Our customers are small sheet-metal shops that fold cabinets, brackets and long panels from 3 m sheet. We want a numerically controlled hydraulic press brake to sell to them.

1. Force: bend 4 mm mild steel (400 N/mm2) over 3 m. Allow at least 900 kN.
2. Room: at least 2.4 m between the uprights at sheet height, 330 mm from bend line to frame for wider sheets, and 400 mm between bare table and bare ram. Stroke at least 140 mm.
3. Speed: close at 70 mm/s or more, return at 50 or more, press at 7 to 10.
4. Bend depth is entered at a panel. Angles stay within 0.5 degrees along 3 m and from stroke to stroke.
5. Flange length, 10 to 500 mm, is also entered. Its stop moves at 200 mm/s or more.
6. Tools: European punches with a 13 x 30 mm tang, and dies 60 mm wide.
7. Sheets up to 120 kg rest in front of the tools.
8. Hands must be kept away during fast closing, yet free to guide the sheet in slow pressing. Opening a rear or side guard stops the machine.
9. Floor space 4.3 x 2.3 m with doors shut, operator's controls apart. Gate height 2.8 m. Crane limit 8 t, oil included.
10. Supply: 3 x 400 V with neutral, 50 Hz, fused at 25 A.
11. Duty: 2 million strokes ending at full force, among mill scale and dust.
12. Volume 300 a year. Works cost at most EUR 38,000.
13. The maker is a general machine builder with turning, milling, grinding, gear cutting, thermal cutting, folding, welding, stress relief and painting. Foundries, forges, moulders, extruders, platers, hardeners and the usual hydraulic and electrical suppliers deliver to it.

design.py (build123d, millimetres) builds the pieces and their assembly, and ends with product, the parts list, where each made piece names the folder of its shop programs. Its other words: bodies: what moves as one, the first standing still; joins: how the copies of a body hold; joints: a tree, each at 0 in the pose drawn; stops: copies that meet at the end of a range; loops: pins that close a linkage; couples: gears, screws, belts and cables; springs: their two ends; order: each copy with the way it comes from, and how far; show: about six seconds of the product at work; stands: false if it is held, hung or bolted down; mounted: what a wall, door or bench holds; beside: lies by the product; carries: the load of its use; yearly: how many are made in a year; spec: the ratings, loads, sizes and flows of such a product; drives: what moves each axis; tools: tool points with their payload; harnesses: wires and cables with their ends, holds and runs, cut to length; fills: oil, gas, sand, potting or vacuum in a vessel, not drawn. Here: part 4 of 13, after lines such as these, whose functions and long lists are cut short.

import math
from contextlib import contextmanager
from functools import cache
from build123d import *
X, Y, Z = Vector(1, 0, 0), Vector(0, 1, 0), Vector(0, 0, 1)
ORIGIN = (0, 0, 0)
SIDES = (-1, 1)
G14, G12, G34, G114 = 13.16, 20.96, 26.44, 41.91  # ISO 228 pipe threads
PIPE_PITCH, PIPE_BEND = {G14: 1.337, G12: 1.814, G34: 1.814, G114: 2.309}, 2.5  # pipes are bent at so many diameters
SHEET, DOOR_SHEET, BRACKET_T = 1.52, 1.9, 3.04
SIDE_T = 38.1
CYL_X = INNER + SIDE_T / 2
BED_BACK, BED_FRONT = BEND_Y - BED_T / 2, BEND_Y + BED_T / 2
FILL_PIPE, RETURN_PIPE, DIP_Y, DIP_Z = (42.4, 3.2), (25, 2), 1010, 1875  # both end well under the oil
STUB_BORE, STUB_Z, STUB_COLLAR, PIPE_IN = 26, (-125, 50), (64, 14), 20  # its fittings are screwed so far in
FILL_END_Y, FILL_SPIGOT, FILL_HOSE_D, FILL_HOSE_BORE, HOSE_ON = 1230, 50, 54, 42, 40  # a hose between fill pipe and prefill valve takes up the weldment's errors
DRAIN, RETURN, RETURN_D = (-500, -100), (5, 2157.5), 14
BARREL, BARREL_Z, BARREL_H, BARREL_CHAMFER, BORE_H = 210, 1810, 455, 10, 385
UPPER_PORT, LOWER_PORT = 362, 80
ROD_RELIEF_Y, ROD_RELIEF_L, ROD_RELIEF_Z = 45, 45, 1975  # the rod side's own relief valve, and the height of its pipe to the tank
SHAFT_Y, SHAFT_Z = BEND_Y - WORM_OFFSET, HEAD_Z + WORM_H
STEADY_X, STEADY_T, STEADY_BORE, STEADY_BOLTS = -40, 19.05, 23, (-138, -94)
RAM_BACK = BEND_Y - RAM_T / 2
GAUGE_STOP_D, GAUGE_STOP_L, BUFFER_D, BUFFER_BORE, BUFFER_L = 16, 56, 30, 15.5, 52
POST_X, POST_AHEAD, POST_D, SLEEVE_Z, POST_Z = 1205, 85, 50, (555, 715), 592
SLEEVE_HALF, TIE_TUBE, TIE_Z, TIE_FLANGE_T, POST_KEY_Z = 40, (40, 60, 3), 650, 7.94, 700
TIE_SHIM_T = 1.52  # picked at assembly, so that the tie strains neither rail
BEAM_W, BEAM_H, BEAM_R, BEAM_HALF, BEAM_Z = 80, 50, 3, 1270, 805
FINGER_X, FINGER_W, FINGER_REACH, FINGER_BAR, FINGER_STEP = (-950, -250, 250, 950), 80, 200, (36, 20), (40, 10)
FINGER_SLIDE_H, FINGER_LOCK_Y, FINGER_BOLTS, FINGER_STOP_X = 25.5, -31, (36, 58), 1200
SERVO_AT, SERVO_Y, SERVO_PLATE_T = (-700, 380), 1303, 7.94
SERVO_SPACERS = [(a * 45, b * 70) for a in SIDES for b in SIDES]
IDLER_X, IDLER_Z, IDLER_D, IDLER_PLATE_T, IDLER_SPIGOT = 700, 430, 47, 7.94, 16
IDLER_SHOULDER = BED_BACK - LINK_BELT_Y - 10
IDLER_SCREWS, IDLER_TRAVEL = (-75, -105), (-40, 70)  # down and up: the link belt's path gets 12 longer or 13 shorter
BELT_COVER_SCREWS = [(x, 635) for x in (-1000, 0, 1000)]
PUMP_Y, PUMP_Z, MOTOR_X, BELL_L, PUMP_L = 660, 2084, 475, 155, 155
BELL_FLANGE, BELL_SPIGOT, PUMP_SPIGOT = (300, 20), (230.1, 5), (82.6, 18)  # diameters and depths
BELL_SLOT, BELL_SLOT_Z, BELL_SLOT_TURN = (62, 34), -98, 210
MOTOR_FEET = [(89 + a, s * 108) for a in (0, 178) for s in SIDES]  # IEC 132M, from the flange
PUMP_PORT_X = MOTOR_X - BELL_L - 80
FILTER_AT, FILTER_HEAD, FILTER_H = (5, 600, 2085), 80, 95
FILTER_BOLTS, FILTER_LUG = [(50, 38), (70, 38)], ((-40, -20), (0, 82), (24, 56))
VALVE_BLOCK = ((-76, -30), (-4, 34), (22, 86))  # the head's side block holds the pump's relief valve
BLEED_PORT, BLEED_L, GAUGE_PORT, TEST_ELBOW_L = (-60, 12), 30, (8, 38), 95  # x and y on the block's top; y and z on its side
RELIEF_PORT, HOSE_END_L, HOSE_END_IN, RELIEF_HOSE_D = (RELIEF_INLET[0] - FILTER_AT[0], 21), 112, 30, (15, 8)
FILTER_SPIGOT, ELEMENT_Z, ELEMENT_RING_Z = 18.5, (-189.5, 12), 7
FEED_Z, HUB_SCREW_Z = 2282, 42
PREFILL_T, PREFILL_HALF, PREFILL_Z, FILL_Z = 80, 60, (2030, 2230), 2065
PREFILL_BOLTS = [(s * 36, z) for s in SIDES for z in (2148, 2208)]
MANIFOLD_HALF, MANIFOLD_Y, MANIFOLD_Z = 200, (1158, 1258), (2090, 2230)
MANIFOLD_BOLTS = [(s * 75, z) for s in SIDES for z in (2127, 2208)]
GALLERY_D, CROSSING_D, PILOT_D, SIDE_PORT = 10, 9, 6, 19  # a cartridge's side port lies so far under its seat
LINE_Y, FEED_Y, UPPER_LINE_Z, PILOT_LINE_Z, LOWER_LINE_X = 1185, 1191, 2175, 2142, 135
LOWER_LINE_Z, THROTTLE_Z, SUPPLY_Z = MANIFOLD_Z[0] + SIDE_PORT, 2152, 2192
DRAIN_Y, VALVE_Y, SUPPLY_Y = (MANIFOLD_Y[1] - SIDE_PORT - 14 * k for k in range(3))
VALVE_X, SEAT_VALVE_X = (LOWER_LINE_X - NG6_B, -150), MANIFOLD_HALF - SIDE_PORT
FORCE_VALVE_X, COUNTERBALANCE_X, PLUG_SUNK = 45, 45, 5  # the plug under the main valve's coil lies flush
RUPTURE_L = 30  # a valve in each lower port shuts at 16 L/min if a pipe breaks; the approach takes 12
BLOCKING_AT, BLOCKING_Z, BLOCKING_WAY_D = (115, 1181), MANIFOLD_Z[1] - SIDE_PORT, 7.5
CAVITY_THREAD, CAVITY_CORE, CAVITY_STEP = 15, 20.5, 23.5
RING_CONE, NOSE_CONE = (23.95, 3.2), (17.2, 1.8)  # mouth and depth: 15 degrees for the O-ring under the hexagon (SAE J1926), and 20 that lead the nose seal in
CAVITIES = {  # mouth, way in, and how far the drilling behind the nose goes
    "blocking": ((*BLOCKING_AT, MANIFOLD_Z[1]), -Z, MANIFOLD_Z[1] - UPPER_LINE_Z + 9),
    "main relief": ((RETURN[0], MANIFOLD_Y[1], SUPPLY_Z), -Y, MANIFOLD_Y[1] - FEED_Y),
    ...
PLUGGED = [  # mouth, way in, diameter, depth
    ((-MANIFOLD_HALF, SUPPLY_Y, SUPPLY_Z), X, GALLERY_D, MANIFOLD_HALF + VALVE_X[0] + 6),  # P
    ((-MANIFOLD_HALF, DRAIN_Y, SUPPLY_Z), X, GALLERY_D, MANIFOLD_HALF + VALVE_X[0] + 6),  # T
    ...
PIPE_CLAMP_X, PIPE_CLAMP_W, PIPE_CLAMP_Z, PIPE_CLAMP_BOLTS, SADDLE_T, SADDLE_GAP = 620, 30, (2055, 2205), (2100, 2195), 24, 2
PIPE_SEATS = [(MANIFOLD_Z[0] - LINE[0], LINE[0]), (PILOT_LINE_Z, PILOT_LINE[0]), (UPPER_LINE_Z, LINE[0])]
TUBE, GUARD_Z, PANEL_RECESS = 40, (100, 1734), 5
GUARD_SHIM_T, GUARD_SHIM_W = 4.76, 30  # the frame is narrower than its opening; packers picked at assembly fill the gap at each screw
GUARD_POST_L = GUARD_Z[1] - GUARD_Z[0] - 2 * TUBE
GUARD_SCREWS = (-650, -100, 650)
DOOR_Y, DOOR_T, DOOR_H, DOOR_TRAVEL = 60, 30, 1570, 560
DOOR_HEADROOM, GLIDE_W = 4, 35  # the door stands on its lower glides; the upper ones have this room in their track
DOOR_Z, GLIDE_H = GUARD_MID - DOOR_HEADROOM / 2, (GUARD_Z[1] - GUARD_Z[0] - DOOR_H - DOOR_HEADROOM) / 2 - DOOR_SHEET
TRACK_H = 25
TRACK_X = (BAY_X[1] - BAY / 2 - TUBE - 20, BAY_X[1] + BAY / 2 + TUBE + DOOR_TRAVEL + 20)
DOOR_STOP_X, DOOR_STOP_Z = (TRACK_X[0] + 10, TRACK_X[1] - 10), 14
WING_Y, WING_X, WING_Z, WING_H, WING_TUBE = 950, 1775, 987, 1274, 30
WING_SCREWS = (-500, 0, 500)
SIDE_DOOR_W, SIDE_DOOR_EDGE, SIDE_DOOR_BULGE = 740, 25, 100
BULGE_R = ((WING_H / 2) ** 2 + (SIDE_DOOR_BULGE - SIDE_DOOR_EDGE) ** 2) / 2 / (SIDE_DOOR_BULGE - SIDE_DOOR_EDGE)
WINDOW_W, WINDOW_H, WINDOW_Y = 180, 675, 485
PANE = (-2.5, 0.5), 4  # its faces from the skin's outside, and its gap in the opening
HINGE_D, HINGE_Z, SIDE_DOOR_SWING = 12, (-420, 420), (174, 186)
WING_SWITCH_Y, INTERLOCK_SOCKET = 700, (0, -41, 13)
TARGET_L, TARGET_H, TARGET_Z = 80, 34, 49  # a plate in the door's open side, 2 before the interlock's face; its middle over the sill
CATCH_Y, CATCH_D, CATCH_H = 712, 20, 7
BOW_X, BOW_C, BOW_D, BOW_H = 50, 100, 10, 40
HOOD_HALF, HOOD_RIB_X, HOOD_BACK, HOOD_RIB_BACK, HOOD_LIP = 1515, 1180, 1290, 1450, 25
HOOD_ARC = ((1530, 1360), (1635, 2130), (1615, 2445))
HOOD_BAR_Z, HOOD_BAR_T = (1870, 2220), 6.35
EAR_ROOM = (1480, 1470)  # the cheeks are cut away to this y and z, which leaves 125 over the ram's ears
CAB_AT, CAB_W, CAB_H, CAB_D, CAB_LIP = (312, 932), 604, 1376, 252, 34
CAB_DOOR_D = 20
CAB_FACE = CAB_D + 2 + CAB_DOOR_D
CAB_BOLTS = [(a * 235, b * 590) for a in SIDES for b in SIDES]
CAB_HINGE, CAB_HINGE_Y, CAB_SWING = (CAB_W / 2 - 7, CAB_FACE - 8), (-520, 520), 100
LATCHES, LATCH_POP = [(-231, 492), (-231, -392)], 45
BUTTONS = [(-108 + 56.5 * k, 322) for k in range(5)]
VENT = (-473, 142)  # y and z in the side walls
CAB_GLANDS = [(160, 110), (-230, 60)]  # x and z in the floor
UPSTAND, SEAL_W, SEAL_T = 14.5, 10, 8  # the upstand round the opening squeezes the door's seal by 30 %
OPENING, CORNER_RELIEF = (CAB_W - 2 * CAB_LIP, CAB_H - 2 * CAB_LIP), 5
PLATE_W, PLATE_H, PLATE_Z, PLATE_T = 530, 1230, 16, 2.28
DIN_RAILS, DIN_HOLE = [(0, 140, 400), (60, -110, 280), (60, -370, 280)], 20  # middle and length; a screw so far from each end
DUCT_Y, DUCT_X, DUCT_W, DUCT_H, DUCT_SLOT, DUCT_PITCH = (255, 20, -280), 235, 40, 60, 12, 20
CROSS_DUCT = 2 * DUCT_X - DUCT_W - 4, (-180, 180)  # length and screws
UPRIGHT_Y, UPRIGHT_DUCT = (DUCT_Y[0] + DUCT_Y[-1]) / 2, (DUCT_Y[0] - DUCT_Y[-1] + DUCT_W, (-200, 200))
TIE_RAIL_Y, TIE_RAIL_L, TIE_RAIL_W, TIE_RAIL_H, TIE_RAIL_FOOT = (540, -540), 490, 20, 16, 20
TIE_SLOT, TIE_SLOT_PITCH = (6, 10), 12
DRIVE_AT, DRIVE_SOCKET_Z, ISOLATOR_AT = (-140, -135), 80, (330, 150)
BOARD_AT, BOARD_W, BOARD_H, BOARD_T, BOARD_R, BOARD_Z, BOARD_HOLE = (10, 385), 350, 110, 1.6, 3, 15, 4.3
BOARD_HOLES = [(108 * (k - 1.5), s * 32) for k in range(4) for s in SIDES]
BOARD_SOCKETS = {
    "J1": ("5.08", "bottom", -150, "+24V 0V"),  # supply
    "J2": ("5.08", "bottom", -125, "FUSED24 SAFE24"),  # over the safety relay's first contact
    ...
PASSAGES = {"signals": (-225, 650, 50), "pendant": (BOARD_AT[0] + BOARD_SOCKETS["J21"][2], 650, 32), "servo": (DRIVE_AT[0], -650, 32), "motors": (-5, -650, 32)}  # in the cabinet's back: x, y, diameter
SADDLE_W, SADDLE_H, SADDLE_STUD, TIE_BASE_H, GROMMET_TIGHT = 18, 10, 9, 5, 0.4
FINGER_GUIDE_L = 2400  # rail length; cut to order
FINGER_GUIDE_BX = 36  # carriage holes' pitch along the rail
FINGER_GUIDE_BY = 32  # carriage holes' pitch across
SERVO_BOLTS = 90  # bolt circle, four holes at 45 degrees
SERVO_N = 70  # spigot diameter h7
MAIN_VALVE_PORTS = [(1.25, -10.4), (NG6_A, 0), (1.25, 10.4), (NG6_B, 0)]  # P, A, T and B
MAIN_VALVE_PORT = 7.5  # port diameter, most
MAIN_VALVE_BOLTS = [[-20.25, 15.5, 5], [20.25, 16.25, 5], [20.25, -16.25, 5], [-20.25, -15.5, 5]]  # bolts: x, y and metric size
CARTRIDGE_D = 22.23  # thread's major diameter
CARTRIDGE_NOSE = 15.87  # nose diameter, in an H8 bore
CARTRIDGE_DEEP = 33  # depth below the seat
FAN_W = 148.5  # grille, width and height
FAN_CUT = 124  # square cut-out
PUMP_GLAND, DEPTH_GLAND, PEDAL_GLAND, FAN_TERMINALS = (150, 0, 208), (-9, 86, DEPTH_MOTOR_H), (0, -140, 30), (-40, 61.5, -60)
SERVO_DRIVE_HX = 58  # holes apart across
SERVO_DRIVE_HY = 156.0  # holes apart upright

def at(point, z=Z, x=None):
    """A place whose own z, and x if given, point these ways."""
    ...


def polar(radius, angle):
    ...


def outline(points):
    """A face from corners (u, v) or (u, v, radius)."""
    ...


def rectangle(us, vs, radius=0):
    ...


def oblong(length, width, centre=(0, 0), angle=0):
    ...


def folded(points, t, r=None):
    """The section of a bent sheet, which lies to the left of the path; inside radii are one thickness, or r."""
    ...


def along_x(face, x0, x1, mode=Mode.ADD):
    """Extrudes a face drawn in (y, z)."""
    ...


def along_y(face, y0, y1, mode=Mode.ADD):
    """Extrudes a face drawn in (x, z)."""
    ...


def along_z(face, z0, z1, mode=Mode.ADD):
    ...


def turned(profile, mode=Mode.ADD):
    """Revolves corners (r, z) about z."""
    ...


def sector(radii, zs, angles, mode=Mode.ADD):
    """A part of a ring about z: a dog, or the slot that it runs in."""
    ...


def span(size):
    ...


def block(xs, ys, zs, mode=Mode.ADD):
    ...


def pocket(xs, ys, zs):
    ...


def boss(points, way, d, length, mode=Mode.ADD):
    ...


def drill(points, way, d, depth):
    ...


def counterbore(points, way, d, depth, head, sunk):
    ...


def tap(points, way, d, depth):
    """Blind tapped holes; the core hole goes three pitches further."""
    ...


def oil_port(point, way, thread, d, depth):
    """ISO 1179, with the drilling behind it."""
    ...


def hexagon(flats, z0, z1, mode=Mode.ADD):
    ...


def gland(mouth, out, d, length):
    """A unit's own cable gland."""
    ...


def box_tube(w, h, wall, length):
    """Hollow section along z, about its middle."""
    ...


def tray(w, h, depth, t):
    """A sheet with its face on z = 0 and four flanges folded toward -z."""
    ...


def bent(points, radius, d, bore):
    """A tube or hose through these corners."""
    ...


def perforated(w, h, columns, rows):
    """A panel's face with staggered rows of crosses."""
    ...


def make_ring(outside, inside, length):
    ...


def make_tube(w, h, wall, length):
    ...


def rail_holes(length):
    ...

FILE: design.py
def make_gauge_beam():
    with BuildPart() as beam:
        along_x(rectangle(span(BEAM_W), (0, BEAM_H), BEAM_R), -BEAM_HALF, BEAM_HALF)
        tap([(x, 0, BEAM_H) for x in rail_holes(FINGER_GUIDE_L)], -Z, 5, 13)
        tap([(s * FINGER_STOP_X, 28, BEAM_H) for s in SIDES], -Z, 8, 23)
        tap([(s * POST_X + a * 32.5, 0, 0) for s in SIDES for a in SIDES], Z, 8, 22)
    return beam.part


@cache
def make_finger_slide():
    with BuildPart() as slide:
        along_z(rectangle(span(FINGER_W), (-44, 70), 4), 0, FINGER_SLIDE_H)
        counterbore([(a * FINGER_GUIDE_BX / 2, b * FINGER_GUIDE_BY / 2, FINGER_SLIDE_H) for a in SIDES for b in SIDES], -Z, 5.5, FINGER_SLIDE_H, 10, 10.5)
        drill([(0, y, 0) for y in (FINGER_LOCK_Y, *FINGER_BOLTS)], Z, 8, FINGER_SLIDE_H)
    return slide.part


@cache
def make_finger():
    """The sheet meets its tip, or lies on the step for long flanges."""
    w, h = FINGER_BAR
    with BuildPart() as finger:
        block(span(w), (24, FINGER_REACH), (0, h))
        pocket(span(w), (FINGER_REACH - FINGER_STEP[0], FINGER_REACH), (FINGER_STEP[1], h))
        counterbore([(0, y, h) for y in FINGER_BOLTS], -Z, 9, h, 15, 8)
    return finger.part


def make_servo_plate():
    with BuildPart() as plate:
        along_z(rectangle(span(120), span(170), 8), 0, SERVO_PLATE_T)
        drill([ORIGIN], Z, SERVO_N, SERVO_PLATE_T)  # servo 80 input
        drill([(*polar(SERVO_BOLTS / 2, a), 0) for a in range(45, 360, 90)], Z, 6, SERVO_PLATE_T)
        for centre in SERVO_SPACERS:  # slots to tension the belt
            along_z(oblong(18, 10, centre), 0, SERVO_PLATE_T, Mode.SUBTRACT)
    return plate.part


def make_gauge_stop():
    """Its rim keeps the buffer on."""
    r, rim, bore = GAUGE_STOP_D / 2, 10, 5.25
    with BuildPart() as stop:
        turned([(bore, 0), (r, 0), (r, BUFFER_L), (rim, BUFFER_L), (rim, GAUGE_STOP_L), (bore, GAUGE_STOP_L)])
    return stop.part


def make_finger_stop():
    return make_ring(16, 8.5, 45)


def make_servo_spacer():
    return make_ring(20, 9, BED_BACK - SERVO_Y - SERVO_PLATE_T)


def make_tie_tube():
    return make_tube(*TIE_TUBE, 2 * (POST_X - SLEEVE_HALF - TIE_SHIM_T - TIE_FLANGE_T))


def make_idler_bracket():
    """z from the bed toward the rear."""
    top, low = (z - move for z, move in zip(IDLER_SCREWS, IDLER_TRAVEL))
    with BuildPart() as bracket:
        along_z(rectangle(span(40), (low - 20, 20), 8), 0, IDLER_PLATE_T)
        drill([ORIGIN], Z, IDLER_SPIGOT + 0.3, IDLER_PLATE_T)
        along_z(oblong(top - low + 11, 11, (0, (top + low) / 2), 90), 0, IDLER_PLATE_T, Mode.SUBTRACT)
    return bracket.part


def make_idler_pin():
    """Plug-welded into the bracket."""
    seat, r = IDLER_SHOULDER, 9.99
    with BuildPart() as pin:
        turned([(0, 3), (IDLER_SPIGOT / 2, 3), (IDLER_SPIGOT / 2, IDLER_PLATE_T), (14, IDLER_PLATE_T), (14, seat), (r, seat), (r, seat + 20), (9.5, seat + 20), (9.5, seat + 21.3), (r, seat + 21.3),
                (r, seat + 23), (r - 1, seat + 24), (0, seat + 24)])
    return pin.part


def make_belt_cover():
    """y from the bed's back."""
    with BuildPart() as cover:
        along_x(folded([(-85, 470), (-85, 612), (0, 612), (0, 650)], SHEET, 3.5), -1100, 1100)
        drill([(x, 2, z) for x, z in BELT_COVER_SCREWS], -Y, 6.6, 4)
    return cover.part


# ---------------------------------------------------------------- Power pack and oil lines

def flange_holes():
    """IEC 132 B5: four on 265."""
    return [polar(132.5, a) for a in range(45, 360, 90)]


def make_pump_motor_housing():
    """IEC 132M B35. The flange's face is z = 0, the body runs to +z, the feet look to -y, the terminal box to +x."""
    with BuildPart() as motor:
        turned([(0, -4), (115, -4), (115, 0), (150, 0), (150, 14), (112, 18), (112, 305), (127.5, 305), (127.5, 290), (129, 290), (129, 385, 25), (100, 420), (0, 420)])
        with BuildSketch(Plane.XY.offset(55)):
            with PolarLocations(118, 36):
                Rectangle(20, 4)
        extrude(amount=223)  # the fins end before the cowl's mouth
        for s in SIDES:
            along_z(outline([(s * 70, -132), (s * 130, -132), (s * 130, -117), (s * 92, -117), (s * 92, -60), (s * 70, -80)]), 62, 290)
            for z in (130, 218):  # the feet's ribs
                along_z(outline([(s * 90, -118), (s * 128, -118), (s * 104, -62), (s * 90, -62)]), z, z + 8)
        block((100, 172), span(120), (60, 180))
        along_y(rectangle((118, 172), (60, 180), 5), 60, 66)  # the box opens upward
        boss([(x, 66, z) for x in (126, 164) for z in (68, 172)], Y, 8, 3)
        block((-130, -110), span(50), (135, 225))  # rating plate
        gland(PUMP_GLAND, Z, 25, 28)
        boss([(0, 105, 130)], Y, 26, 28)
        with Locations(at((0, 152, 130), X)):
            Torus(18, 5)  # lifting eye
        drill([(y, -132, x) for x, y in MOTOR_FEET], Y, 12, 15)
        drill([(x, y, 0) for x, y in flange_holes()], Z, 14.5, 14)
        drill([(x, y, 14) for x, y in flange_holes()], Z, 28, 24)
        drill([(0, 0, -4)], Z, 38.2, 330)
    return motor.part


def make_pump_motor_shaft():
    with BuildPart() as shaft:
        boss([(0, 0, -80)], Z, 38, 400)
        along_y(oblong(70, 10, (0, -42), 90), 14, 22)
    return shaft.part


def make_bell_casting(stock=3):
    """With stock on both flanges and in their spigots."""
    (d, t), end = BELL_FLANGE, -BELL_L - stock
    with BuildPart() as casting:
        turned([(107, stock), (d / 2 + stock + 1, stock), (d / 2 + stock, -t), (116, -t, 6), (100, -110, 40), (73, end), (PUMP_SPIGOT[0] / 2 - stock - 1, end),
                (PUMP_SPIGOT[0] / 2 - stock, PUMP_SPIGOT[1] - BELL_L), (70, PUMP_SPIGOT[1] - BELL_L, 6), (91, -105, 30)])
    return casting.part


def make_bell_housing():
    """IEC 132 B5 bell at z = 0, SAE A mount at its other end."""
    casting = make_bell_casting()
    with BuildPart() as bell:
        add(casting)
        boss([ORIGIN], -Z, BELL_FLANGE[0], BELL_L, Mode.INTERSECT)
        counterbore([ORIGIN], -Z, PUMP_SPIGOT[0], BELL_L, *BELL_SPIGOT)
        drill([(x, y, 0) for x, y in flange_holes()], -Z, 12, BELL_FLANGE[1])
        drill([(s * 53.2, 0, -BELL_L) for s in SIDES], Z, 10, PUMP_SPIGOT[1])
        extrude(Rot(0, 0, BELL_SLOT_TURN) * (Plane.YZ.offset(60) * oblong(*BELL_SLOT, (0, BELL_SLOT_Z), 90)), 70, dir=polar(1, BELL_SLOT_TURN), mode=Mode.SUBTRACT)  # inspection slot
    return bell.part


def coupling_hub(bore, key, jaw):
    with BuildPart() as hub:
        turned([(bore / 2, 12), (40, 12), (40, 20), (33, 20), (33, 55), (bore / 2, 55)])
        for a in range(jaw, 360, 90):
            sector((20, 40), (-9, 12), (a - 12.5, a + 12.5))
        pocket(span(key[0]), (0, key[1]), (12, 55))
        drill([(0, 0, HUB_SCREW_Z)], X, 8, 34)
    return hub.part


def make_motor_hub():
    return coupling_hub(38, (10, 22.3), 45)


def make_pump_hub():
    return coupling_hub(15.88, (4, 10), 0)


def make_coupling_spider():
    with BuildPart() as spider:
        turned([(17, -9), (19.8, -9), (19.8, 9), (17, 9)])
        for a in range(0, 360, 45):
            sector((19, 40), (-9, 9), (a + 12.5, a + 32.5))
    return spider.part


def make_pump_body():
    """SAE A. The flange's face is z = 0, the body runs to -z; suction looks to -y, pressure to +x."""
    port = PUMP_PORT_X - MOTOR_X + BELL_L
    with BuildPart() as pump:
        along_z(outline([(-68, -14, 10), (-30, -54, 20), (30, -54, 20), (68, -14, 10), (68, 14, 10), (30, 54, 20), (-30, 54, 20), (-68, 14, 10)]), -14, 0)
        boss([ORIGIN], Z, 82.55, 6)
        for zs, w, h in (((-58, -14), 78, 100), ((-110, -58), 100, 100), ((-PUMP_L, -110), 94, 94)):
            along_z(rectangle(span(w), span(h), 14), *zs)
        boss([(a * 33, b * 33, -PUMP_L) for a in SIDES for b in SIDES], -Z, 16, 6)  # heads of the tie screws
        drill([(s * 53.2, 0, 0) for s in SIDES], -Z, 11.1, 14)
        drill([(0, 0, 6)], -Z, 16.1, 50)
        drill([(0, -50, port)], Y, G34, 20)
        drill([(50, 0, port)], -X, G12, 18)
    return pump.part


def make_pump_shaft():
    with BuildPart() as shaft:
        boss([(0, 0, -42)], Z, 15.88, 74)
        along_y(oblong(20, 4, (0, 20), 90), 5, 9.7)
    return shaft.part


def make_filter_head():
    """Inlet toward -y and outlet on top: oil goes down round the element and comes up through its middle.
    The side block has the ports for gauge and air bleed, and under it the outlet of the relief valve, whose poppet is left out."""
    half, (flank, _), _, (low, high) = FILTER_HEAD / 2, *VALVE_BLOCK
    with BuildPart() as head:
        along_z(rectangle(span(FILTER_HEAD), span(FILTER_HEAD), 12), low - 2, FILTER_H)
        boss([ORIGIN], Z, FILTER_HEAD + 4, low - 2)
        boss([(27, -27, FILTER_H)], Z, 20, 16)  # clogging indicator
        along_z(rectangle(*VALVE_BLOCK[:2], 3), low, high)
        block(*FILTER_LUG)
        turned([(FILTER_SPIGOT / 2, 0), (32, 0), (32, 20), (FILTER_SPIGOT / 2, 20)], Mode.SUBTRACT)
        counterbore([(0, -half, 62)], Y, 12, 26, G12, 16)
        drill([(0, -20, 62)], -Z, 10, 50)
        counterbore([(0, 0, FILTER_H)], -Z, 12, FILTER_H, G12, 16)
        counterbore([(flank, *GAUGE_PORT)], X, 8, -flank, G14, 12)
        counterbore([(*BLEED_PORT, high)], -Z, 5, high - GAUGE_PORT[1], G14, 13)
        counterbore([(*RELIEF_PORT, low)], Z, 7, 40, G14, 13)
        tap([(-half, y, z) for y, z in FILTER_BOLTS], X, 8, 14)
    return head.part


def make_bleed_valve():
    """It lets air out at the start and shuts when oil comes; ball and spring are left out."""
    with BuildPart() as valve:
        boss([ORIGIN], -Z, G14, 12)
        hexagon(22, 0, 10)
        boss([ORIGIN], Z, 19, BLEED_L)
        counterbore([(0, 0, BLEED_L)], -Z, 4, BLEED_L + 12, G14, 15)
    return valve.part


@cache
def make_hose_end():
    """A G1/4 stud with a long neck, a swivel nut and a crimped sleeve."""
    sleeve = HOSE_END_L - HOSE_END_IN - 4
    with BuildPart() as end:
        boss([(0, 0, -12)], Z, G14, sleeve + 12)
        hexagon(19, 0, 12)
        hexagon(19, sleeve - 36, sleeve - 18)
        boss([(0, 0, sleeve - 15)], Z, 19, 11)
        turned([(0, sleeve), (11, sleeve, 3), (11, HOSE_END_L), (0, HOSE_END_L)])
        counterbore([(0, 0, HOSE_END_L)], -Z, 7, HOSE_END_L + 12, RELIEF_HOSE_D[0], HOSE_END_IN)
    return end.part

def make_filter_element():
    """Its O-ring grips the head's spigot, and the bowl's floor keeps it there."""
    (low, top), bore, groove = ELEMENT_Z, FILTER_SPIGOT / 2 + 0.1, FILTER_SPIGOT / 2 + 2
    with BuildPart() as element:
        turned([(bore, top), (21, top), (21, low + 2), (19, low), (0, low), (0, low + 5), (13, low + 5), (13, 0), (bore, 0)])
        drill([(0, 0, ELEMENT_RING_Z - 1.7)], Z, 2 * groove, 3.4)
    return element.part


def make_filter_bowl():
    with BuildPart() as bowl:
        turned([(0, -200), (41, -200, 20), (41, 0), (32, 0), (32, 18), (27, 18), (27, -5), (34, -12), (34, -190, 14), (0, -190)])
        hexagon(27, -212, -199)
    return bowl.part


@cache
def make_stud_fitting(thread, pipe, height):
    """A male stud with cutting ring and nut; the pipe goes 12 in."""
    with BuildPart() as fitting:
        boss([ORIGIN], -Z, thread, 12)
        hexagon(round(thread + 6), 0, 10)
        boss([ORIGIN], Z, pipe + 7, height)
        hexagon(pipe + 9, height - 15, height)
        counterbore([(0, 0, height)], -Z, pipe - 4, height + 12, pipe, 12)
    return fitting.part


def make_rupture_valve():
    """Its spring-held disc is left out."""
    with BuildPart() as valve:
        boss([ORIGIN], -Z, G12, 12)
        hexagon(30, 0, RUPTURE_L)
        counterbore([(0, 0, RUPTURE_L)], -Z, 12, RUPTURE_L + 12, G12, 15)
    return valve.part


@cache
def make_rod_relief_valve():
    """It opens from its stud to its tapped end; poppet and spring are left out."""
    with BuildPart() as valve:
        boss([ORIGIN], -Z, G14, 12)
        hexagon(22, 0, ROD_RELIEF_L)
        counterbore([(0, 0, ROD_RELIEF_L)], -Z, PILOT_D, ROD_RELIEF_L + 12, G14, 15)
    return valve.part


def make_feed_post():
    """A long swivel elbow; the pipe leaves toward +y."""
    top = FEED_Z - FILTER_AT[2] - FILTER_H
    with BuildPart() as post:
        boss([ORIGIN], -Z, G12, 12)
        hexagon(46, 0, 26)
        boss([ORIGIN], Z, 26, top)
        along_z(rectangle(span(32), span(32), 4), top - 16, top + 20)
        boss([(0, 0, top)], Y, 26, 34)
        drill([(0, 0, -12)], Z, 12, top + 18)
        counterbore([(0, 34, top)], -Y, 11, 34, 16, 12)
    return post.part


@cache
def make_banjo_eye(thread, pipe):
    """It lies on z = 0; the pipe is brazed in from +x."""
    size = 2 * pipe
    with BuildPart() as eye:
        along_z(rectangle((-pipe, pipe + 8), span(size), 4), 0, size)
        drill([ORIGIN], Z, thread + 0.3, size)
        drill([(0, 0, pipe / 2)], Z, thread + 4, pipe)
        counterbore([(pipe + 8, 0, pipe)], -X, pipe - 4, pipe + 8, pipe + 0.1, 8)
    return eye.part


@cache
def make_banjo_bolt(thread, pipe):
    length = 2 * pipe + 12
    with BuildPart() as bolt:
        hexagon(round(thread + 6), 0, 9)
        boss([ORIGIN], -Z, thread, length)
        drill([(0, 0, -length)], Z, pipe - 4, length - pipe / 2)
        drill([(-thread, 0, -pipe)], X, pipe / 2, 2 * thread)
    return bolt.part


@cache
def make_pipe(route, d, wall):
    with BuildPart() as pipe:
        bent([Vector(p) - Vector(route[0]) for p in route], PIPE_BEND * d, d, d - 2 * wall)
    return pipe.part


def make_hose(route, radius, d, bore):
    with BuildPart() as hose:
        bent([Vector(p) - Vector(route[0]) for p in route], radius, d, bore)
    return hose.part


def make_gauge_hose():
    ends = [ORIGIN, GAUGE_HOSE[-1] - GAUGE_HOSE[0]]
    with BuildPart() as hose:
        bent([p - GAUGE_HOSE[0] - Z * 20 * (p in TEST_ENDS) for p in GAUGE_HOSE], 50, 5, 2)
        boss(ends, -Z, 18, 22)
        counterbore(ends, -Z, 2, 22, 12.6, 12)  # the ends are drawn unstretched
    return hose.part


@cache
def make_hose_elbow(reach):
    """A G1/2 stud with a swept bend toward -y and a crimped sleeve."""
    with BuildPart() as elbow:
        bent([(0, 0, -12), (0, 0, reach), (0, -70, reach)], reach - 16, 20, 11)
        boss([ORIGIN], -Z, G12, 12)
        hexagon(30, 0, 14)
        drill([(0, 0, -12)], Z, 11, 26)
        for start, d, length in ((62, 30, 11), (73, 24, 4), (77, 30, 37)):
            boss([(0, -start, reach)], -Y, d, length)
        counterbore([(0, -114, reach)], Y, 11, 52, 23, 36)
    return elbow.part


def make_suction_nipple():
    with BuildPart() as nipple:
        boss([ORIGIN], -Z, G34, 16)
        hexagon(41, 0, 12)
        boss([ORIGIN], Z, 32, 42)
        drill([(0, 0, -16)], Z, 21, 58)
    return nipple.part


def make_suction_stub():
    """z from the tank's rear wall inward."""
    (low, high), (d, t) = STUB_Z, STUB_COLLAR
    with BuildPart() as stub:
        turned([(STUB_BORE / 2, low), (16, low), (16, -95), (24, -95), (24, -t), (d / 2, -t), (d / 2, 0), (G114 / 2, 0), (G114 / 2, high), (STUB_BORE / 2, high)])
    return stub.part


def make_test_elbow():
    """A G1/4 elbow with a test coupling toward -y."""
    with BuildPart() as elbow:
        boss([ORIGIN], -Z, G14, 11)
        block(span(20), span(20), (0, 26))
        boss([(0, 0, 16)], -Y, 17, 55)
        boss([(0, 0, 16)], -Y, 13, TEST_ELBOW_L)
        drill([(0, 0, -11)], Z, 4, 29)
        drill([(0, 0, 16)], -Y, 3, TEST_ELBOW_L)
    return elbow.part


def make_pressure_gauge():
    with BuildPart() as gauge:
        turned([(0, -13), (G14 / 2, -13), (G14 / 2, 0), (11, 0), (11, 30), (48, 30, 4), (48, 62), (50, 62), (50, 70), (46, 70), (46, 66), (0, 66)])
        hexagon(22, 0, 14)
    return gauge.part


def make_gauge_dial():
    with BuildPart() as dial:
        boss([(0, 0, 66)], Z, 92, 2)
        with Locations((0, 0, 68)):
            with PolarLocations(38, 9, -45, 270, endpoint=True):
                Box(8, 1, 0.6, mode=Mode.SUBTRACT)
        along_z(outline([(-24, -24), (6, 3), (3, 6)]), 68, 69)
    return dial.part


def make_manifold_blank():
    """y and z as in the machine."""
    (back, front), (low, high) = MANIFOLD_Y, MANIFOLD_Z
    with BuildPart() as manifold:
        block(span(2 * MANIFOLD_HALF), MANIFOLD_Y, MANIFOLD_Z)
        counterbore([(x, front, z) for x, z in MANIFOLD_BOLTS], -Y, 11, front - back, 18, 15)
        tap([(STEADY_X, front, SHAFT_Z + z) for z in STEADY_BOLTS], -Y, 8, 17)
        tap([(-30, FEED_Y, high)], -Z, 10, 17)  # for an eye bolt
        for centre, levels in zip(VALVE_X, ((SUPPLY_Z - 3, BLOCKING_Z - 4, SUPPLY_Z - 3, THROTTLE_Z), (SUPPLY_Z - 3, PILOT_LINE_Z + 1, SUPPLY_Z - 3))):  # NG6 subplates: P, A, T, B
            tap([(centre + x, VALVE_Y + y, high) for x, y, _ in MAIN_VALVE_BOLTS], -Z, 5, 13)
            for (x, y), level in zip(MAIN_VALVE_PORTS, levels):
                drill([(centre + x, VALVE_Y + y, high)], -Z, MAIN_VALVE_PORT, high - level)
        for name, (mouth, way, depth) in CAVITIES.items():  # cavity 10
            counterbore([mouth], way, CAVITY_CORE, CAVITY_STEP, CARTRIDGE_D, CAVITY_THREAD)
            counterbore([mouth], way, CROSSING_D - (name == "throttle"), depth, CARTRIDGE_NOSE, CARTRIDGE_DEEP + 2)
        drill([(FORCE_VALVE_X, DRAIN_Y, high)], -Z, 23, PLUG_SUNK)
        for mouth, way, d, depth in PLUGGED:
            oil_port(mouth, way, G14, d, depth)
        oil_port((FILTER_AT[0], FEED_Y, high), -Z, G12, 12, high - SUPPLY_Z + 5)
        counterbore([(RETURN[0], back, RETURN[1])], Y, RETURN_D, DRAIN_Y - back + 5, 23, 1.9)  # with a seat for its O-ring
        for s in SIDES:
            oil_port((s * MANIFOLD_HALF, LINE_Y, UPPER_LINE_Z), X * -s, G12, GALLERY_D, MANIFOLD_HALF)
            oil_port((s * MANIFOLD_HALF, LINE_Y, PILOT_LINE_Z), X * -s, G14, PILOT_D, MANIFOLD_HALF)
            oil_port((s * LOWER_LINE_X, LINE_Y, low), Z, G12, 12, SIDE_PORT + 6)
    return manifold.part


def cavity_cones():
    """Both cones of a cavity, each as radius and depth at its wide and at its narrow end."""
    return ((RING_CONE[0] / 2, 0), (CARTRIDGE_D / 2, RING_CONE[1])), ((NOSE_CONE[0] / 2, CAVITY_STEP), (CARTRIDGE_NOSE / 2, CAVITY_STEP + NOSE_CONE[1]))


@cache
def make_manifold():
    drilled = make_manifold_blank()
    with BuildPart() as manifold:
        add(drilled)
        for (wide, start), (narrow, end) in cavity_cones():
            with Locations(*[at(Vector(mouth) + way * start, way) for mouth, way, _ in CAVITIES.values()]):
                Cone(wide, narrow, end - start, align=(Align.CENTER, Align.CENTER, Align.MIN), mode=Mode.SUBTRACT)
    return manifold.part


@cache
def make_screw_plug():
    with BuildPart() as plug:
        turned([(0, -12), (G14 / 2, -12), (G14 / 2, 0), (9.5, 0), (9.5, 4.5), (9, 5), (0, 5)])
        hexagon(6, -2, 5, Mode.SUBTRACT)
    return plug.part


@cache
def make_pipe_saddle():
    """Half of a clamp for three lines, whose axes lie on y = 0."""
    with BuildPart() as saddle:
        block(span(PIPE_CLAMP_W), (SADDLE_GAP / 2, SADDLE_GAP / 2 + SADDLE_T), PIPE_CLAMP_Z)
        for z, d in PIPE_SEATS:
            drill([(-PIPE_CLAMP_W / 2, 0, z)], X, d, PIPE_CLAMP_W)
        drill([(0, 0, z) for z in PIPE_CLAMP_BOLTS], Y, 9, SADDLE_GAP + SADDLE_T)
    return saddle.part


def make_prefill_valve(s):
    """z as in the machine. Its pressure port is open to the cylinder; the poppet shuts off the fill pipe."""
    face = s * PREFILL_T / 2
    with BuildPart() as valve:
        along_x(rectangle(span(2 * PREFILL_HALF), PREFILL_Z, 4), *span(PREFILL_T))
        counterbore([(-face, y, z) for y, z in PREFILL_BOLTS], X * s, 13.5, PREFILL_T, 20, 5)
        counterbore([(face, 0, BARREL_Z + UPPER_PORT)], X * -s, 32, 55, 42, 2.3)
        boss([(0, -PREFILL_HALF, FILL_Z)], -Y, FILL_PIPE[0], FILL_SPIGOT)
        drill([(0, -PREFILL_HALF - FILL_SPIGOT, FILL_Z)], Y, 34, FILL_SPIGOT + 70)
        counterbore([(0, -PREFILL_HALF, UPPER_LINE_Z)], Y, 12, PREFILL_HALF, G12, 16)
        counterbore([(0, -PREFILL_HALF, PILOT_LINE_Z)], Y, PILOT_D, 16, G14, 14)
    return valve.part


# ---------------------------------------------------------------- Rear guard

@cache
def make_guard_end_post():
    with BuildPart() as post:
        box_tube(TUBE, TUBE, 2, GUARD_POST_L)
        counterbore([(-TUBE / 2, 0, z) for z in GUARD_SCREWS], X, 9, TUBE, 15, 5)
    return post.part


@cache
def make_guard_shim():
    with BuildPart() as shim:
        along_z(rectangle(span(GUARD_SHIM_W), span(2 * GUARD_SHIM_W), 3), 0, GUARD_SHIM_T)
        drill([ORIGIN], Z, 9, GUARD_SHIM_T)
    return shim.part


@cache
def make_panel(w, h, columns, rows):
    with BuildPart() as panel:
        extrude(perforated(w, h, columns, rows), SHEET, dir=Z, clean=False)
    return panel.part


@cache
def make_door_track():
    with BuildPart() as track:
        along_x(folded([(-TUBE / 2, TRACK_H), (-TUBE / 2, 0), (TUBE / 2, 0), (TUBE / 2, TRACK_H)], DOOR_SHEET), *TRACK_X)
        drill([(x, -TUBE / 2, DOOR_STOP_Z) for x in DOOR_STOP_X], Y, 6.6, TUBE)
    return track.part


@cache
def make_door_stop():
    with BuildPart() as stop:
        along_x(rectangle(span(TUBE - 2 * DOOR_SHEET), span(16)), -10, 10)
        drill([(0, -TUBE / 2, 0)], Y, 6, TUBE)
    return stop.part


@cache
def make_door_glide():
    """A plug in the stile's end, which runs in the track."""
    with BuildPart() as glide:
        along_z(rectangle(span(TUBE - 3.95), span(DOOR_T - 3.95), 3), -25, 0)
        along_x(outline([(-GLIDE_W / 2, 0), (GLIDE_W / 2, 0), (GLIDE_W / 2, GLIDE_H, 3), (-GLIDE_W / 2, GLIDE_H, 3)]), *span(TUBE))
    return glide.part


def make_door_pull():
    with BuildPart() as pull:
        along_x(outline([(0, -15), (0, 15), (-10, 15), (-10, 65, 4), (-26, 65, 8), (-26, -15, 8)]), *span(6.35))
    return pull.part


def make_interlock():
    """It senses the door's steel at either long face."""
    with BuildPart() as switch:
        along_z(rectangle(span(26), span(66), 3), 0, 26)
        boss([INTERLOCK_SOCKET], Y, 8, 10)
        counterbore([(0, s * 22, 26) for s in SIDES], -Z, 4.5, 26, 8, 10)
    return switch.part


@cache
def make_interlock_pad():
    with BuildPart() as pad:
        block(span(24), span(70), (0, 6.35))
        drill([(0, s * 22, 0) for s in SIDES], Z, 4, 6.35)
    return pad.part


# ---------------------------------------------------------------- Side guards

@cache
def make_wing_post():
    with BuildPart() as post:
        box_tube(WING_TUBE, WING_TUBE, 2, WING_H - 2 * WING_TUBE)
        counterbore([(WING_TUBE / 2, 0, z) for z in WING_SCREWS], -X, 9, WING_TUBE, 15, 5)
    return post.part


@cache
def make_wing_arm():
    with BuildPart() as arm:
        box_tube(WING_TUBE, WING_TUBE, 2, SIDE_DOOR_W - WING_TUBE)
        counterbore([(-WING_TUBE / 2, 0, CATCH_Y - (SIDE_DOOR_W + WING_TUBE) / 2)], X, 4.5, WING_TUBE, 8, WING_TUBE / 2)  # the catch screw's head passes the near wall
    return arm.part


@cache
def make_catch_magnet():
    with BuildPart() as magnet:
        boss([ORIGIN], Z, CATCH_D, CATCH_H)
        drill([ORIGIN], Z, 4, CATCH_H)
    return magnet.part


@cache
def make_catch_strike():
    """About the magnet's middle; it is welded to the door's front."""
    r, reach = CATCH_D / 2 + 1, SIDE_DOOR_W - DOOR_SHEET - CATCH_Y
    with BuildPart() as strike:
        along_x(outline([(-r, -r, 5), (reach, -r), (reach, r), (-r, r, 5)]), 0, BRACKET_T)
    return strike.part


def make_interlock_target():
    """Its end, y = 0, is welded to the door's front."""
    half = TARGET_H / 2
    with BuildPart() as target:
        along_x(outline([(-TARGET_L, -half, 5), (0, -half), (0, half), (-TARGET_L, half, 5)]), 0, BRACKET_T)
    return target.part


@cache
def make_bow_handle():
    half, top = BOW_C / 2, BOW_H - BOW_D / 2
    with BuildPart() as handle:
        with BuildLine():
            FilletPolyline((-half, 0, 0), (-half, 0, top), (half, 0, top), (half, 0, 0), radius=15)
        with BuildSketch(Plane((-half, 0, 0))):
            Circle(BOW_D / 2)
        sweep()
        tap([(s * half, 0, 0) for s in SIDES], Z, 5, 20)
    return handle.part


def bulge(inside, outside):
    """A ring about the side door's curve, measured from its outer face."""
    with BuildSketch() as sketch:
        with Locations(Location((SIDE_DOOR_BULGE - BULGE_R, 0), 180)):
            Circle(BULGE_R + outside)
            Circle(BULGE_R + inside, mode=Mode.SUBTRACT)
    return sketch.face()


def side_door_section(inset):
    with BuildSketch() as sketch:
        add(rectangle((0, 2 * SIDE_DOOR_BULGE), span(WING_H - 2 * inset)))
        add(bulge(-500, -inset), mode=Mode.INTERSECT)
        fillet(sketch.vertices().filter_by(lambda v: 10 < v.X < 2 * SIDE_DOOR_EDGE), 2 * SHEET - inset)
    return sketch.face()


def window(grow):
    return oblong(WINDOW_H + 2 * grow, WINDOW_W + 2 * grow, (WINDOW_Y, 0), 90)


@cache
def make_side_door_skin():
    with BuildPart() as skin:
        along_y(side_door_section(0), 0, SIDE_DOOR_W)
        along_y(side_door_section(SHEET), 0, SIDE_DOOR_W, Mode.SUBTRACT)
        along_x(window(0), 0, 150, Mode.SUBTRACT)
    return skin.part


@cache
def make_side_door_cheek():
    with BuildPart() as cheek:
        along_y(side_door_section(SHEET), 0, DOOR_SHEET)
    return cheek.part


@cache
def make_side_door_front():
    with BuildPart() as front:
        along_y(side_door_section(SHEET), 0, DOOR_SHEET)
        drill([(BOW_X, 0, z) for z in span(BOW_C)], Y, 5.5, DOOR_SHEET)
    return front.part


@cache
def make_window_pane(nip=0.0):
    (inside, outside), gap = PANE
    with BuildPart() as pane:
        along_x(window(-gap), 0, 150)
        along_y(bulge(inside + nip, outside - nip), 0, SIDE_DOOR_W, Mode.INTERSECT)
    return pane.part


@cache
def make_window_seal():
    with BuildPart() as seal:
        along_x(window(7), 0, 150)
        along_x(window(-10), 0, 150, Mode.SUBTRACT)
        along_y(bulge(-6, 4), 0, SIDE_DOOR_W, Mode.INTERSECT)
        add(make_side_door_skin(), mode=Mode.SUBTRACT)
        add(make_window_pane(nip=0.8), mode=Mode.SUBTRACT)  # the lips are drawn unsqueezed
    return seal.part


@cache
def make_hinge_pin_half():
    """A weld-on hinge; both leaves lie on y = HINGE_D / 2 + 1."""
    r = HINGE_D / 2
    with BuildPart() as half:
        for s in SIDES:
            boss([(0, 0, s * 15)], Z * s, HINGE_D, 20)
            block((-20, -0.5), (r - 3, r + 1), (s * 15, s * 35))
        block((-20, -12), (r - 3, r + 1), span(70))
        Cylinder(3.2, 60)
    return half.part


@cache
def make_hinge_eye_half():
    r = HINGE_D / 2
    with BuildPart() as half:
        Cylinder(r, 29.9)
        block((0.5, 20), (r - 3, r + 1), span(19))
        Cylinder(3.25, 30, mode=Mode.SUBTRACT)
    return half.part


# ---------------------------------------------------------------- Hood

def hood_ring(inside, outside):
    """A ring about the hood's curve in (y, z), measured from its outer face."""
    arc = Edge.make_three_point_arc(*[(*p, 0) for p in HOOD_ARC])
    with BuildSketch() as sketch:
        with Locations(Location(arc.arc_center, (0, 0, 180))):
            Circle(arc.radius + outside)
            Circle(arc.radius + inside, mode=Mode.SUBTRACT)
    return sketch.face()


def make_hood_skin():
    outside = [Vector(*p) for p in HOOD_ARC]
    centre = Edge.make_three_point_arc(*outside).arc_center
    inside = [p + (centre - p).normalized() * DOOR_SHEET for p in outside]
    with BuildPart() as skin:
        with BuildSketch(Plane.YZ):
            with BuildLine():
                ThreePointArc(*outside)
                Line(outside[-1], inside[-1])
                ThreePointArc(*inside[::-1])
                Line(inside[0], outside[0])
            make_face()
        extrude(amount=HOOD_HALF, both=True)
    return skin.part


def make_hood_cheek(s, back):
    """Its rear and top lips turn toward the machine's middle."""
    t, low, top = DOOR_SHEET, HOOD_ARC[0][1], HOOD_ARC[2][1]
    with BuildPart() as cheek:
        along_z(folded([(-HOOD_LIP, back), (0, back), (0, 1700)], t), low, top - 2 * t)
        along_y(folded([(0, top - 20), (0, top), (-HOOD_LIP, top)], t), back + 2 * t, HOOD_ARC[2][0] - 2)
        along_x(hood_ring(-t, 400), -50, 50, Mode.SUBTRACT)
        if back < RAM_BACK:
            along_x(rectangle((back - 50, EAR_ROOM[0]), (low - 50, EAR_ROOM[1]), 20), -50, 50, Mode.SUBTRACT)
        if s < 0:
            mirror(about=Plane.YZ, mode=Mode.REPLACE)
    return cheek.part


@cache
def make_hood_bar():
    with BuildPart() as bar:
        block((HOOD_RIB_X - CYL_X, HOOD_HALF - DOOR_SHEET - CYL_X), (0, HOOD_BAR_T), span(50))
        drill([(s * 75, 0, 0) for s in SIDES], Y, 11, HOOD_BAR_T)
    return bar.part


# ---------------------------------------------------------------- Cabinet

def make_cabinet_shell():
    half, edge, top = CAB_W / 2, OPENING[0] / 2, CAB_D + UPSTAND
    with BuildPart() as shell:
        path = [(edge + DOOR_SHEET, top), (edge + DOOR_SHEET, CAB_D), (half, CAB_D), (half, 0)]
        along_y(folded([(-x, z) for x, z in path] + path[::-1], DOOR_SHEET), *span(CAB_H))
        for s in SIDES:
            pocket(span(OPENING[0] + 2 * CORNER_RELIEF), (s * OPENING[1] / 2, s * CAB_H), (CAB_D - DOOR_SHEET, top))
        drill([(x, y, 0) for x, y in CAB_BOLTS], Z, 11, 3)
        for x, y, d in PASSAGES.values():
            drill([(x, y, 0)], Z, d, 3)
        pocket(span(CAB_W), (VENT[0] - FAN_CUT / 2, VENT[0] + FAN_CUT / 2), (VENT[1] - FAN_CUT / 2, VENT[1] + FAN_CUT / 2))
        drill([(-half, *ISOLATOR_AT)], X, 12, 3)
        drill([(-half, ISOLATOR_AT[0] + a * 24, ISOLATOR_AT[1] + b * 24) for a in SIDES for b in SIDES], X, 4.5, 3)
    return shell.part


def make_cabinet_end(s):
    """The roof (1) or floor (-1), welded inside the shell; its outer face is y = 0."""
    t = DOOR_SHEET
    lip, top = CAB_LIP - t, CAB_D + UPSTAND
    with BuildPart() as end:
        along_y(rectangle(span(CAB_W - 2 * t), (t, CAB_D - 2 * t), t + 0.2), *sorted((0, -s * t)))
        along_x(folded([(0, CAB_D - 20), (0, CAB_D), (-s * lip, CAB_D), (-s * lip, top)][::s], t), *span(OPENING[0] + 2 * CORNER_RELIEF - 0.4))
        if s < 0:
            drill([(x, 0, z) for x, z in CAB_GLANDS], Y, 25.3, t)
    return end.part


def button_holes(centres):
    """22 holes, each with its notch."""
    drill([(x, y, 0) for x, y in centres], -Z, 22.3, 3)
    with Locations(*[(x, y + 10) for x, y in centres]):
        Box(3.2, 5.9, 6, mode=Mode.SUBTRACT)


def make_cabinet_door():
    with BuildPart() as door:
        tray(CAB_W, CAB_H, CAB_DOOR_D, DOOR_SHEET)
        button_holes(BUTTONS)
        for x, y in LATCHES:
            pocket((x - 11, x + 11), (y - 116, y + 14), (-3, 0))
    return door.part


def make_cabinet_seal():
    """On the door's inside, drawn at its free thickness."""
    with BuildPart() as seal:
        along_z(rectangle(*[span(size + DOOR_SHEET + SEAL_W) for size in OPENING], 2), -DOOR_SHEET - SEAL_T, -DOOR_SHEET)
        along_z(rectangle(*[span(size + DOOR_SHEET - SEAL_W) for size in OPENING]), -DOOR_SHEET - SEAL_T, 0, Mode.SUBTRACT)
    return seal.part


@cache
def make_cabinet_hinge_lug():
    """About the pin; the cabinet's lip lies toward -y."""
    lip = CAB_D - CAB_HINGE[1]
    with BuildPart() as lug:
        along_z(outline([(-20.5, lip), (-14.2, lip), (-14.2, -1), (0, -1), (0, 3), (-20.5, 3)]), -25, 0)
        boss([ORIGIN], -Z, 9, 25)
        boss([ORIGIN], Z, 5, 27)
        boss([(0, 0, 25.1)], Z, 8, 2)
        sector((2, 4.5), (0, 5), (150, 210))
    return lug.part


@cache
def make_cabinet_hinge_eye():
    with BuildPart() as eye:
        boss([ORIGIN], Z, 9, 25)
        block((-12, 2), (2, CAB_FACE - DOOR_SHEET - CAB_HINGE[1]), (6, 25))
        sector((2, 5), (0, 5.2), (150, 210 + CAB_SWING), Mode.SUBTRACT)
        drill([ORIGIN], Z, 5.1, 25)
    return eye.part


@cache
def make_latch_body():
    with BuildPart() as body:
        along_z(rectangle(span(28), (-121, 19), 4), 0, 4)
        block(span(21.8), (-115.9, 13.9), (-16, 0))
        block(span(23), (-110, 8), (-6, -DOOR_SHEET))
        boss([(0, -100, 4)], Z, 18, 2)  # release button
        pocket(span(17), (-84, -14), (-6, 4))
        drill([(0, 0, 4)], -Z, 10.1, 20)
        sector((4, 9), (-16, -12), (60, 210), Mode.SUBTRACT)
    return body.part


@cache
def make_latch_handle():
    behind = CAB_D - DOOR_SHEET - CAB_FACE
    out, down = polar(78, 90 - LATCH_POP)
    with BuildPart() as handle:
        boss([(0, 0, 4.05)], Z, 18, 10)
        along_x(outline([(0, 6), (4, 13), (4 - down, 13 + out, 3), (-2 - down, 6 + out, 3)]), *span(15))
        boss([(0, 0, 5)], -Z, 10, 5 - behind)
        sector((4, 8.8), (-17, -12.2), (60, 120))
        boss([(0, 0, -16.05)], -Z, 19, 3)
        block(span(7), span(7), (behind - 4, behind))
        tap([(0, 0, behind - 4)], Z, 4, 10)
    return handle.part


def make_latch_cam():
    """The ramp round its tip draws the door onto the seal."""
    plan = oblong(57, 18, (-19.5, 0))
    with BuildPart() as cam:
        along_z(plan, -4, -3)
        extrude(Plane.XY.offset(-3) * plan, 3, dir=Z, taper=58)
        along_z(oblong(33, 18, (-7.5, 0)), -4, 0)
        pocket(span(7), span(7), (-4, 0))
    return cam.part


def make_vent_grille():
    with BuildPart() as grille:
        along_z(rectangle(span(FAN_W), span(FAN_W), 4), 0, 6)
        block(span(FAN_CUT - 0.4), span(FAN_CUT - 0.4), (-18, 0))
        block(span(FAN_CUT + 1), span(30), (-6, -DOOR_SHEET))
        pocket(span(FAN_CUT - 6), span(FAN_CUT - 6), (-18, 0))
        for k in range(11):
            y = 10.5 * (k - 5)
            along_x(outline([(y - 1, 0), (y + 5, 0), (y + 1, 6), (y - 5, 6)]), *span(FAN_CUT - 8), Mode.SUBTRACT)
    return grille.part


@cache
def make_legend_plate():
    with BuildPart() as legend:
        along_z(rectangle(span(30), (16, 32), 2), 0, 1)
    return legend.part


def plate_screws():
    """Rails, then ducts."""
    return ([(x + s * (length / 2 - DIN_HOLE), y) for x, y, length in DIN_RAILS for s in SIDES] + [(x, y) for y in DUCT_Y for x in CROSS_DUCT[1]]
            + [(s * DUCT_X, UPRIGHT_Y + y) for s in SIDES for y in UPRIGHT_DUCT[1]])


def tie_rail_screws():
    return [(x, y) for y in TIE_RAIL_Y for x in span(TIE_RAIL_L + TIE_RAIL_FOOT)]


def drive_screws():
    return [(DRIVE_AT[0] + a * SERVO_DRIVE_HX / 2, DRIVE_AT[1] + b * SERVO_DRIVE_HY / 2) for a in SIDES for b in SIDES]


def make_mounting_plate():
    standoffs = [(BOARD_AT[0] + x, BOARD_AT[1] + y) for x, y in BOARD_HOLES]
    with BuildPart() as plate:
        along_z(rectangle(span(PLATE_W), span(PLATE_H), 5), 0, PLATE_T)
        drill([(x, y, 0) for x, y in CAB_BOLTS], Z, 11, PLATE_T)
        drill([(x, y, 0) for x, y in plate_screws() + drive_screws() + tie_rail_screws() + standoffs], Z, 4, PLATE_T)
    return plate.part


def make_plate_spacer():
    return make_ring(25, 11, PLATE_Z - DOOR_SHEET)


@cache
def make_din_rail(length):
    """EN 60715, 35 x 7.5."""
    half = [(13.5, 0), (13.5, 6.5), (17.5, 6.5), (17.5, 7.5), (12.5, 7.5), (12.5, 1)]
    with BuildPart() as rail:
        along_x(outline(half + [(-y, z) for y, z in half[::-1]]), *span(length))
        drill([(x, 0, 0) for x in span(length - 2 * DIN_HOLE)], Z, 4.5, 1)
    return rail.part


@cache
def make_duct(length, screws, gaps=()):
    """Its fingers are broken out at the gaps, where another duct meets it."""
    with BuildPart() as duct:
        block(span(length), span(DUCT_W), (0, DUCT_H))
        pocket(span(length), span(DUCT_W - 3), (1, DUCT_H))
        with Locations((0, 0, DUCT_H / 2 + 6)):
            with GridLocations(DUCT_PITCH, 1, 2 * int((length - DUCT_PITCH) / 2 / DUCT_PITCH) + 1, 1):
                Box(DUCT_SLOT, DUCT_W, DUCT_H, mode=Mode.SUBTRACT)
        for x in gaps:
            pocket((x - DUCT_W / 2, x + DUCT_W / 2), span(DUCT_W), (1, DUCT_H))
        drill([(x, 0, 0) for x in screws], Z, 4.5, 1)
    return duct.part


@cache
def make_duct_cover(length):
    with BuildPart() as cover:
        along_x(rectangle(span(DUCT_W + 2.4), (DUCT_H - 6, DUCT_H + 1.5), 0.5), *span(length))
        pocket(span(length), span(DUCT_W), (0, DUCT_H))
    return cover.part


def make_tie_rail():
    """A bridge on the mounting plate, which takes the pull of the cables."""
    half, foot = TIE_RAIL_L / 2, TIE_RAIL_L / 2 + TIE_RAIL_FOOT
    path = [(foot, 0), (half - SHEET, 0), (half - SHEET, TIE_RAIL_H - SHEET)]
    with BuildPart() as rail:
        along_y(folded([(-x, z) for x, z in path] + path[::-1], SHEET), *span(TIE_RAIL_W))
        drill([(x, 0, 0) for x in span(TIE_RAIL_L + TIE_RAIL_FOOT)], Z, 4.5, SHEET)
        with Locations((0, 0, TIE_RAIL_H)):
            with GridLocations(TIE_SLOT_PITCH, 1, TIE_RAIL_L // TIE_SLOT_PITCH, 1):
                Box(*TIE_SLOT, 4 * SHEET, mode=Mode.SUBTRACT)
    return rail.part


def make_relay_board():
    with BuildPart() as board:
        along_z(rectangle(span(BOARD_W), span(BOARD_H), BOARD_R), 0, BOARD_T)
        drill([(x, y, 0) for x, y in BOARD_HOLES], Z, BOARD_HOLE, BOARD_T)
        drill([(BOARD_SOCKETS["J21"][2] + x, BOARD_H / 2 - 9.12, 0) for x in span(47.1)], Z, 3.2, BOARD_T)  # the board locks of the D-sub 25
    return board.part


def make_board_standoff():
    with BuildPart() as standoff:
        hexagon(7, 0, BOARD_Z)
        boss([ORIGIN], -Z, 4, 8)
        drill([(0, 0, BOARD_Z)], -Z, 4, 10)
    return standoff.part


def make_earth_stud():
    """ISO 13918 PT, M6 x 16."""
    with BuildPart() as stud:
        boss([ORIGIN], Z, 7.5, 1)
        boss([ORIGIN], Z, 6, 16)
    return stud.part


def make_wall_grommet(hole):
    """It lines a hole through side plate and cabinet wall."""
    r, neck, wall = hole / 2, (hole + GROMMET_TIGHT) / 2, SIDE_T + DOOR_SHEET
    with BuildPart() as grommet:
        turned([(r - 2.5, -3, 2), (r + 4, -3, 1), (r + 4, 0), (neck, 0), (neck, wall), (r + 4, wall), (r + 4, wall + 3, 1), (r - 2.5, wall + 3, 2)])
    return grommet.part


@cache
def make_tie_saddle():
    """The cables run along x, and their tie passes under the bridge."""
    with BuildPart() as saddle:
        along_z(rectangle(span(SADDLE_W), span(SADDLE_W), 4), 0, SADDLE_H)
        pocket(span(9), span(SADDLE_W), (SADDLE_H - 6, SADDLE_H - 3))
        boss([ORIGIN], -Z, 6, SADDLE_STUD)
    return saddle.part


def make_tie_base():
    with BuildPart() as base:
        along_z(rectangle(span(24), span(24), 3), 0, 1.5)
        block(span(12), span(10), (0, TIE_BASE_H))
        pocket(span(6), span(10), (1.5, TIE_BASE_H - 1.5))
    return base.part
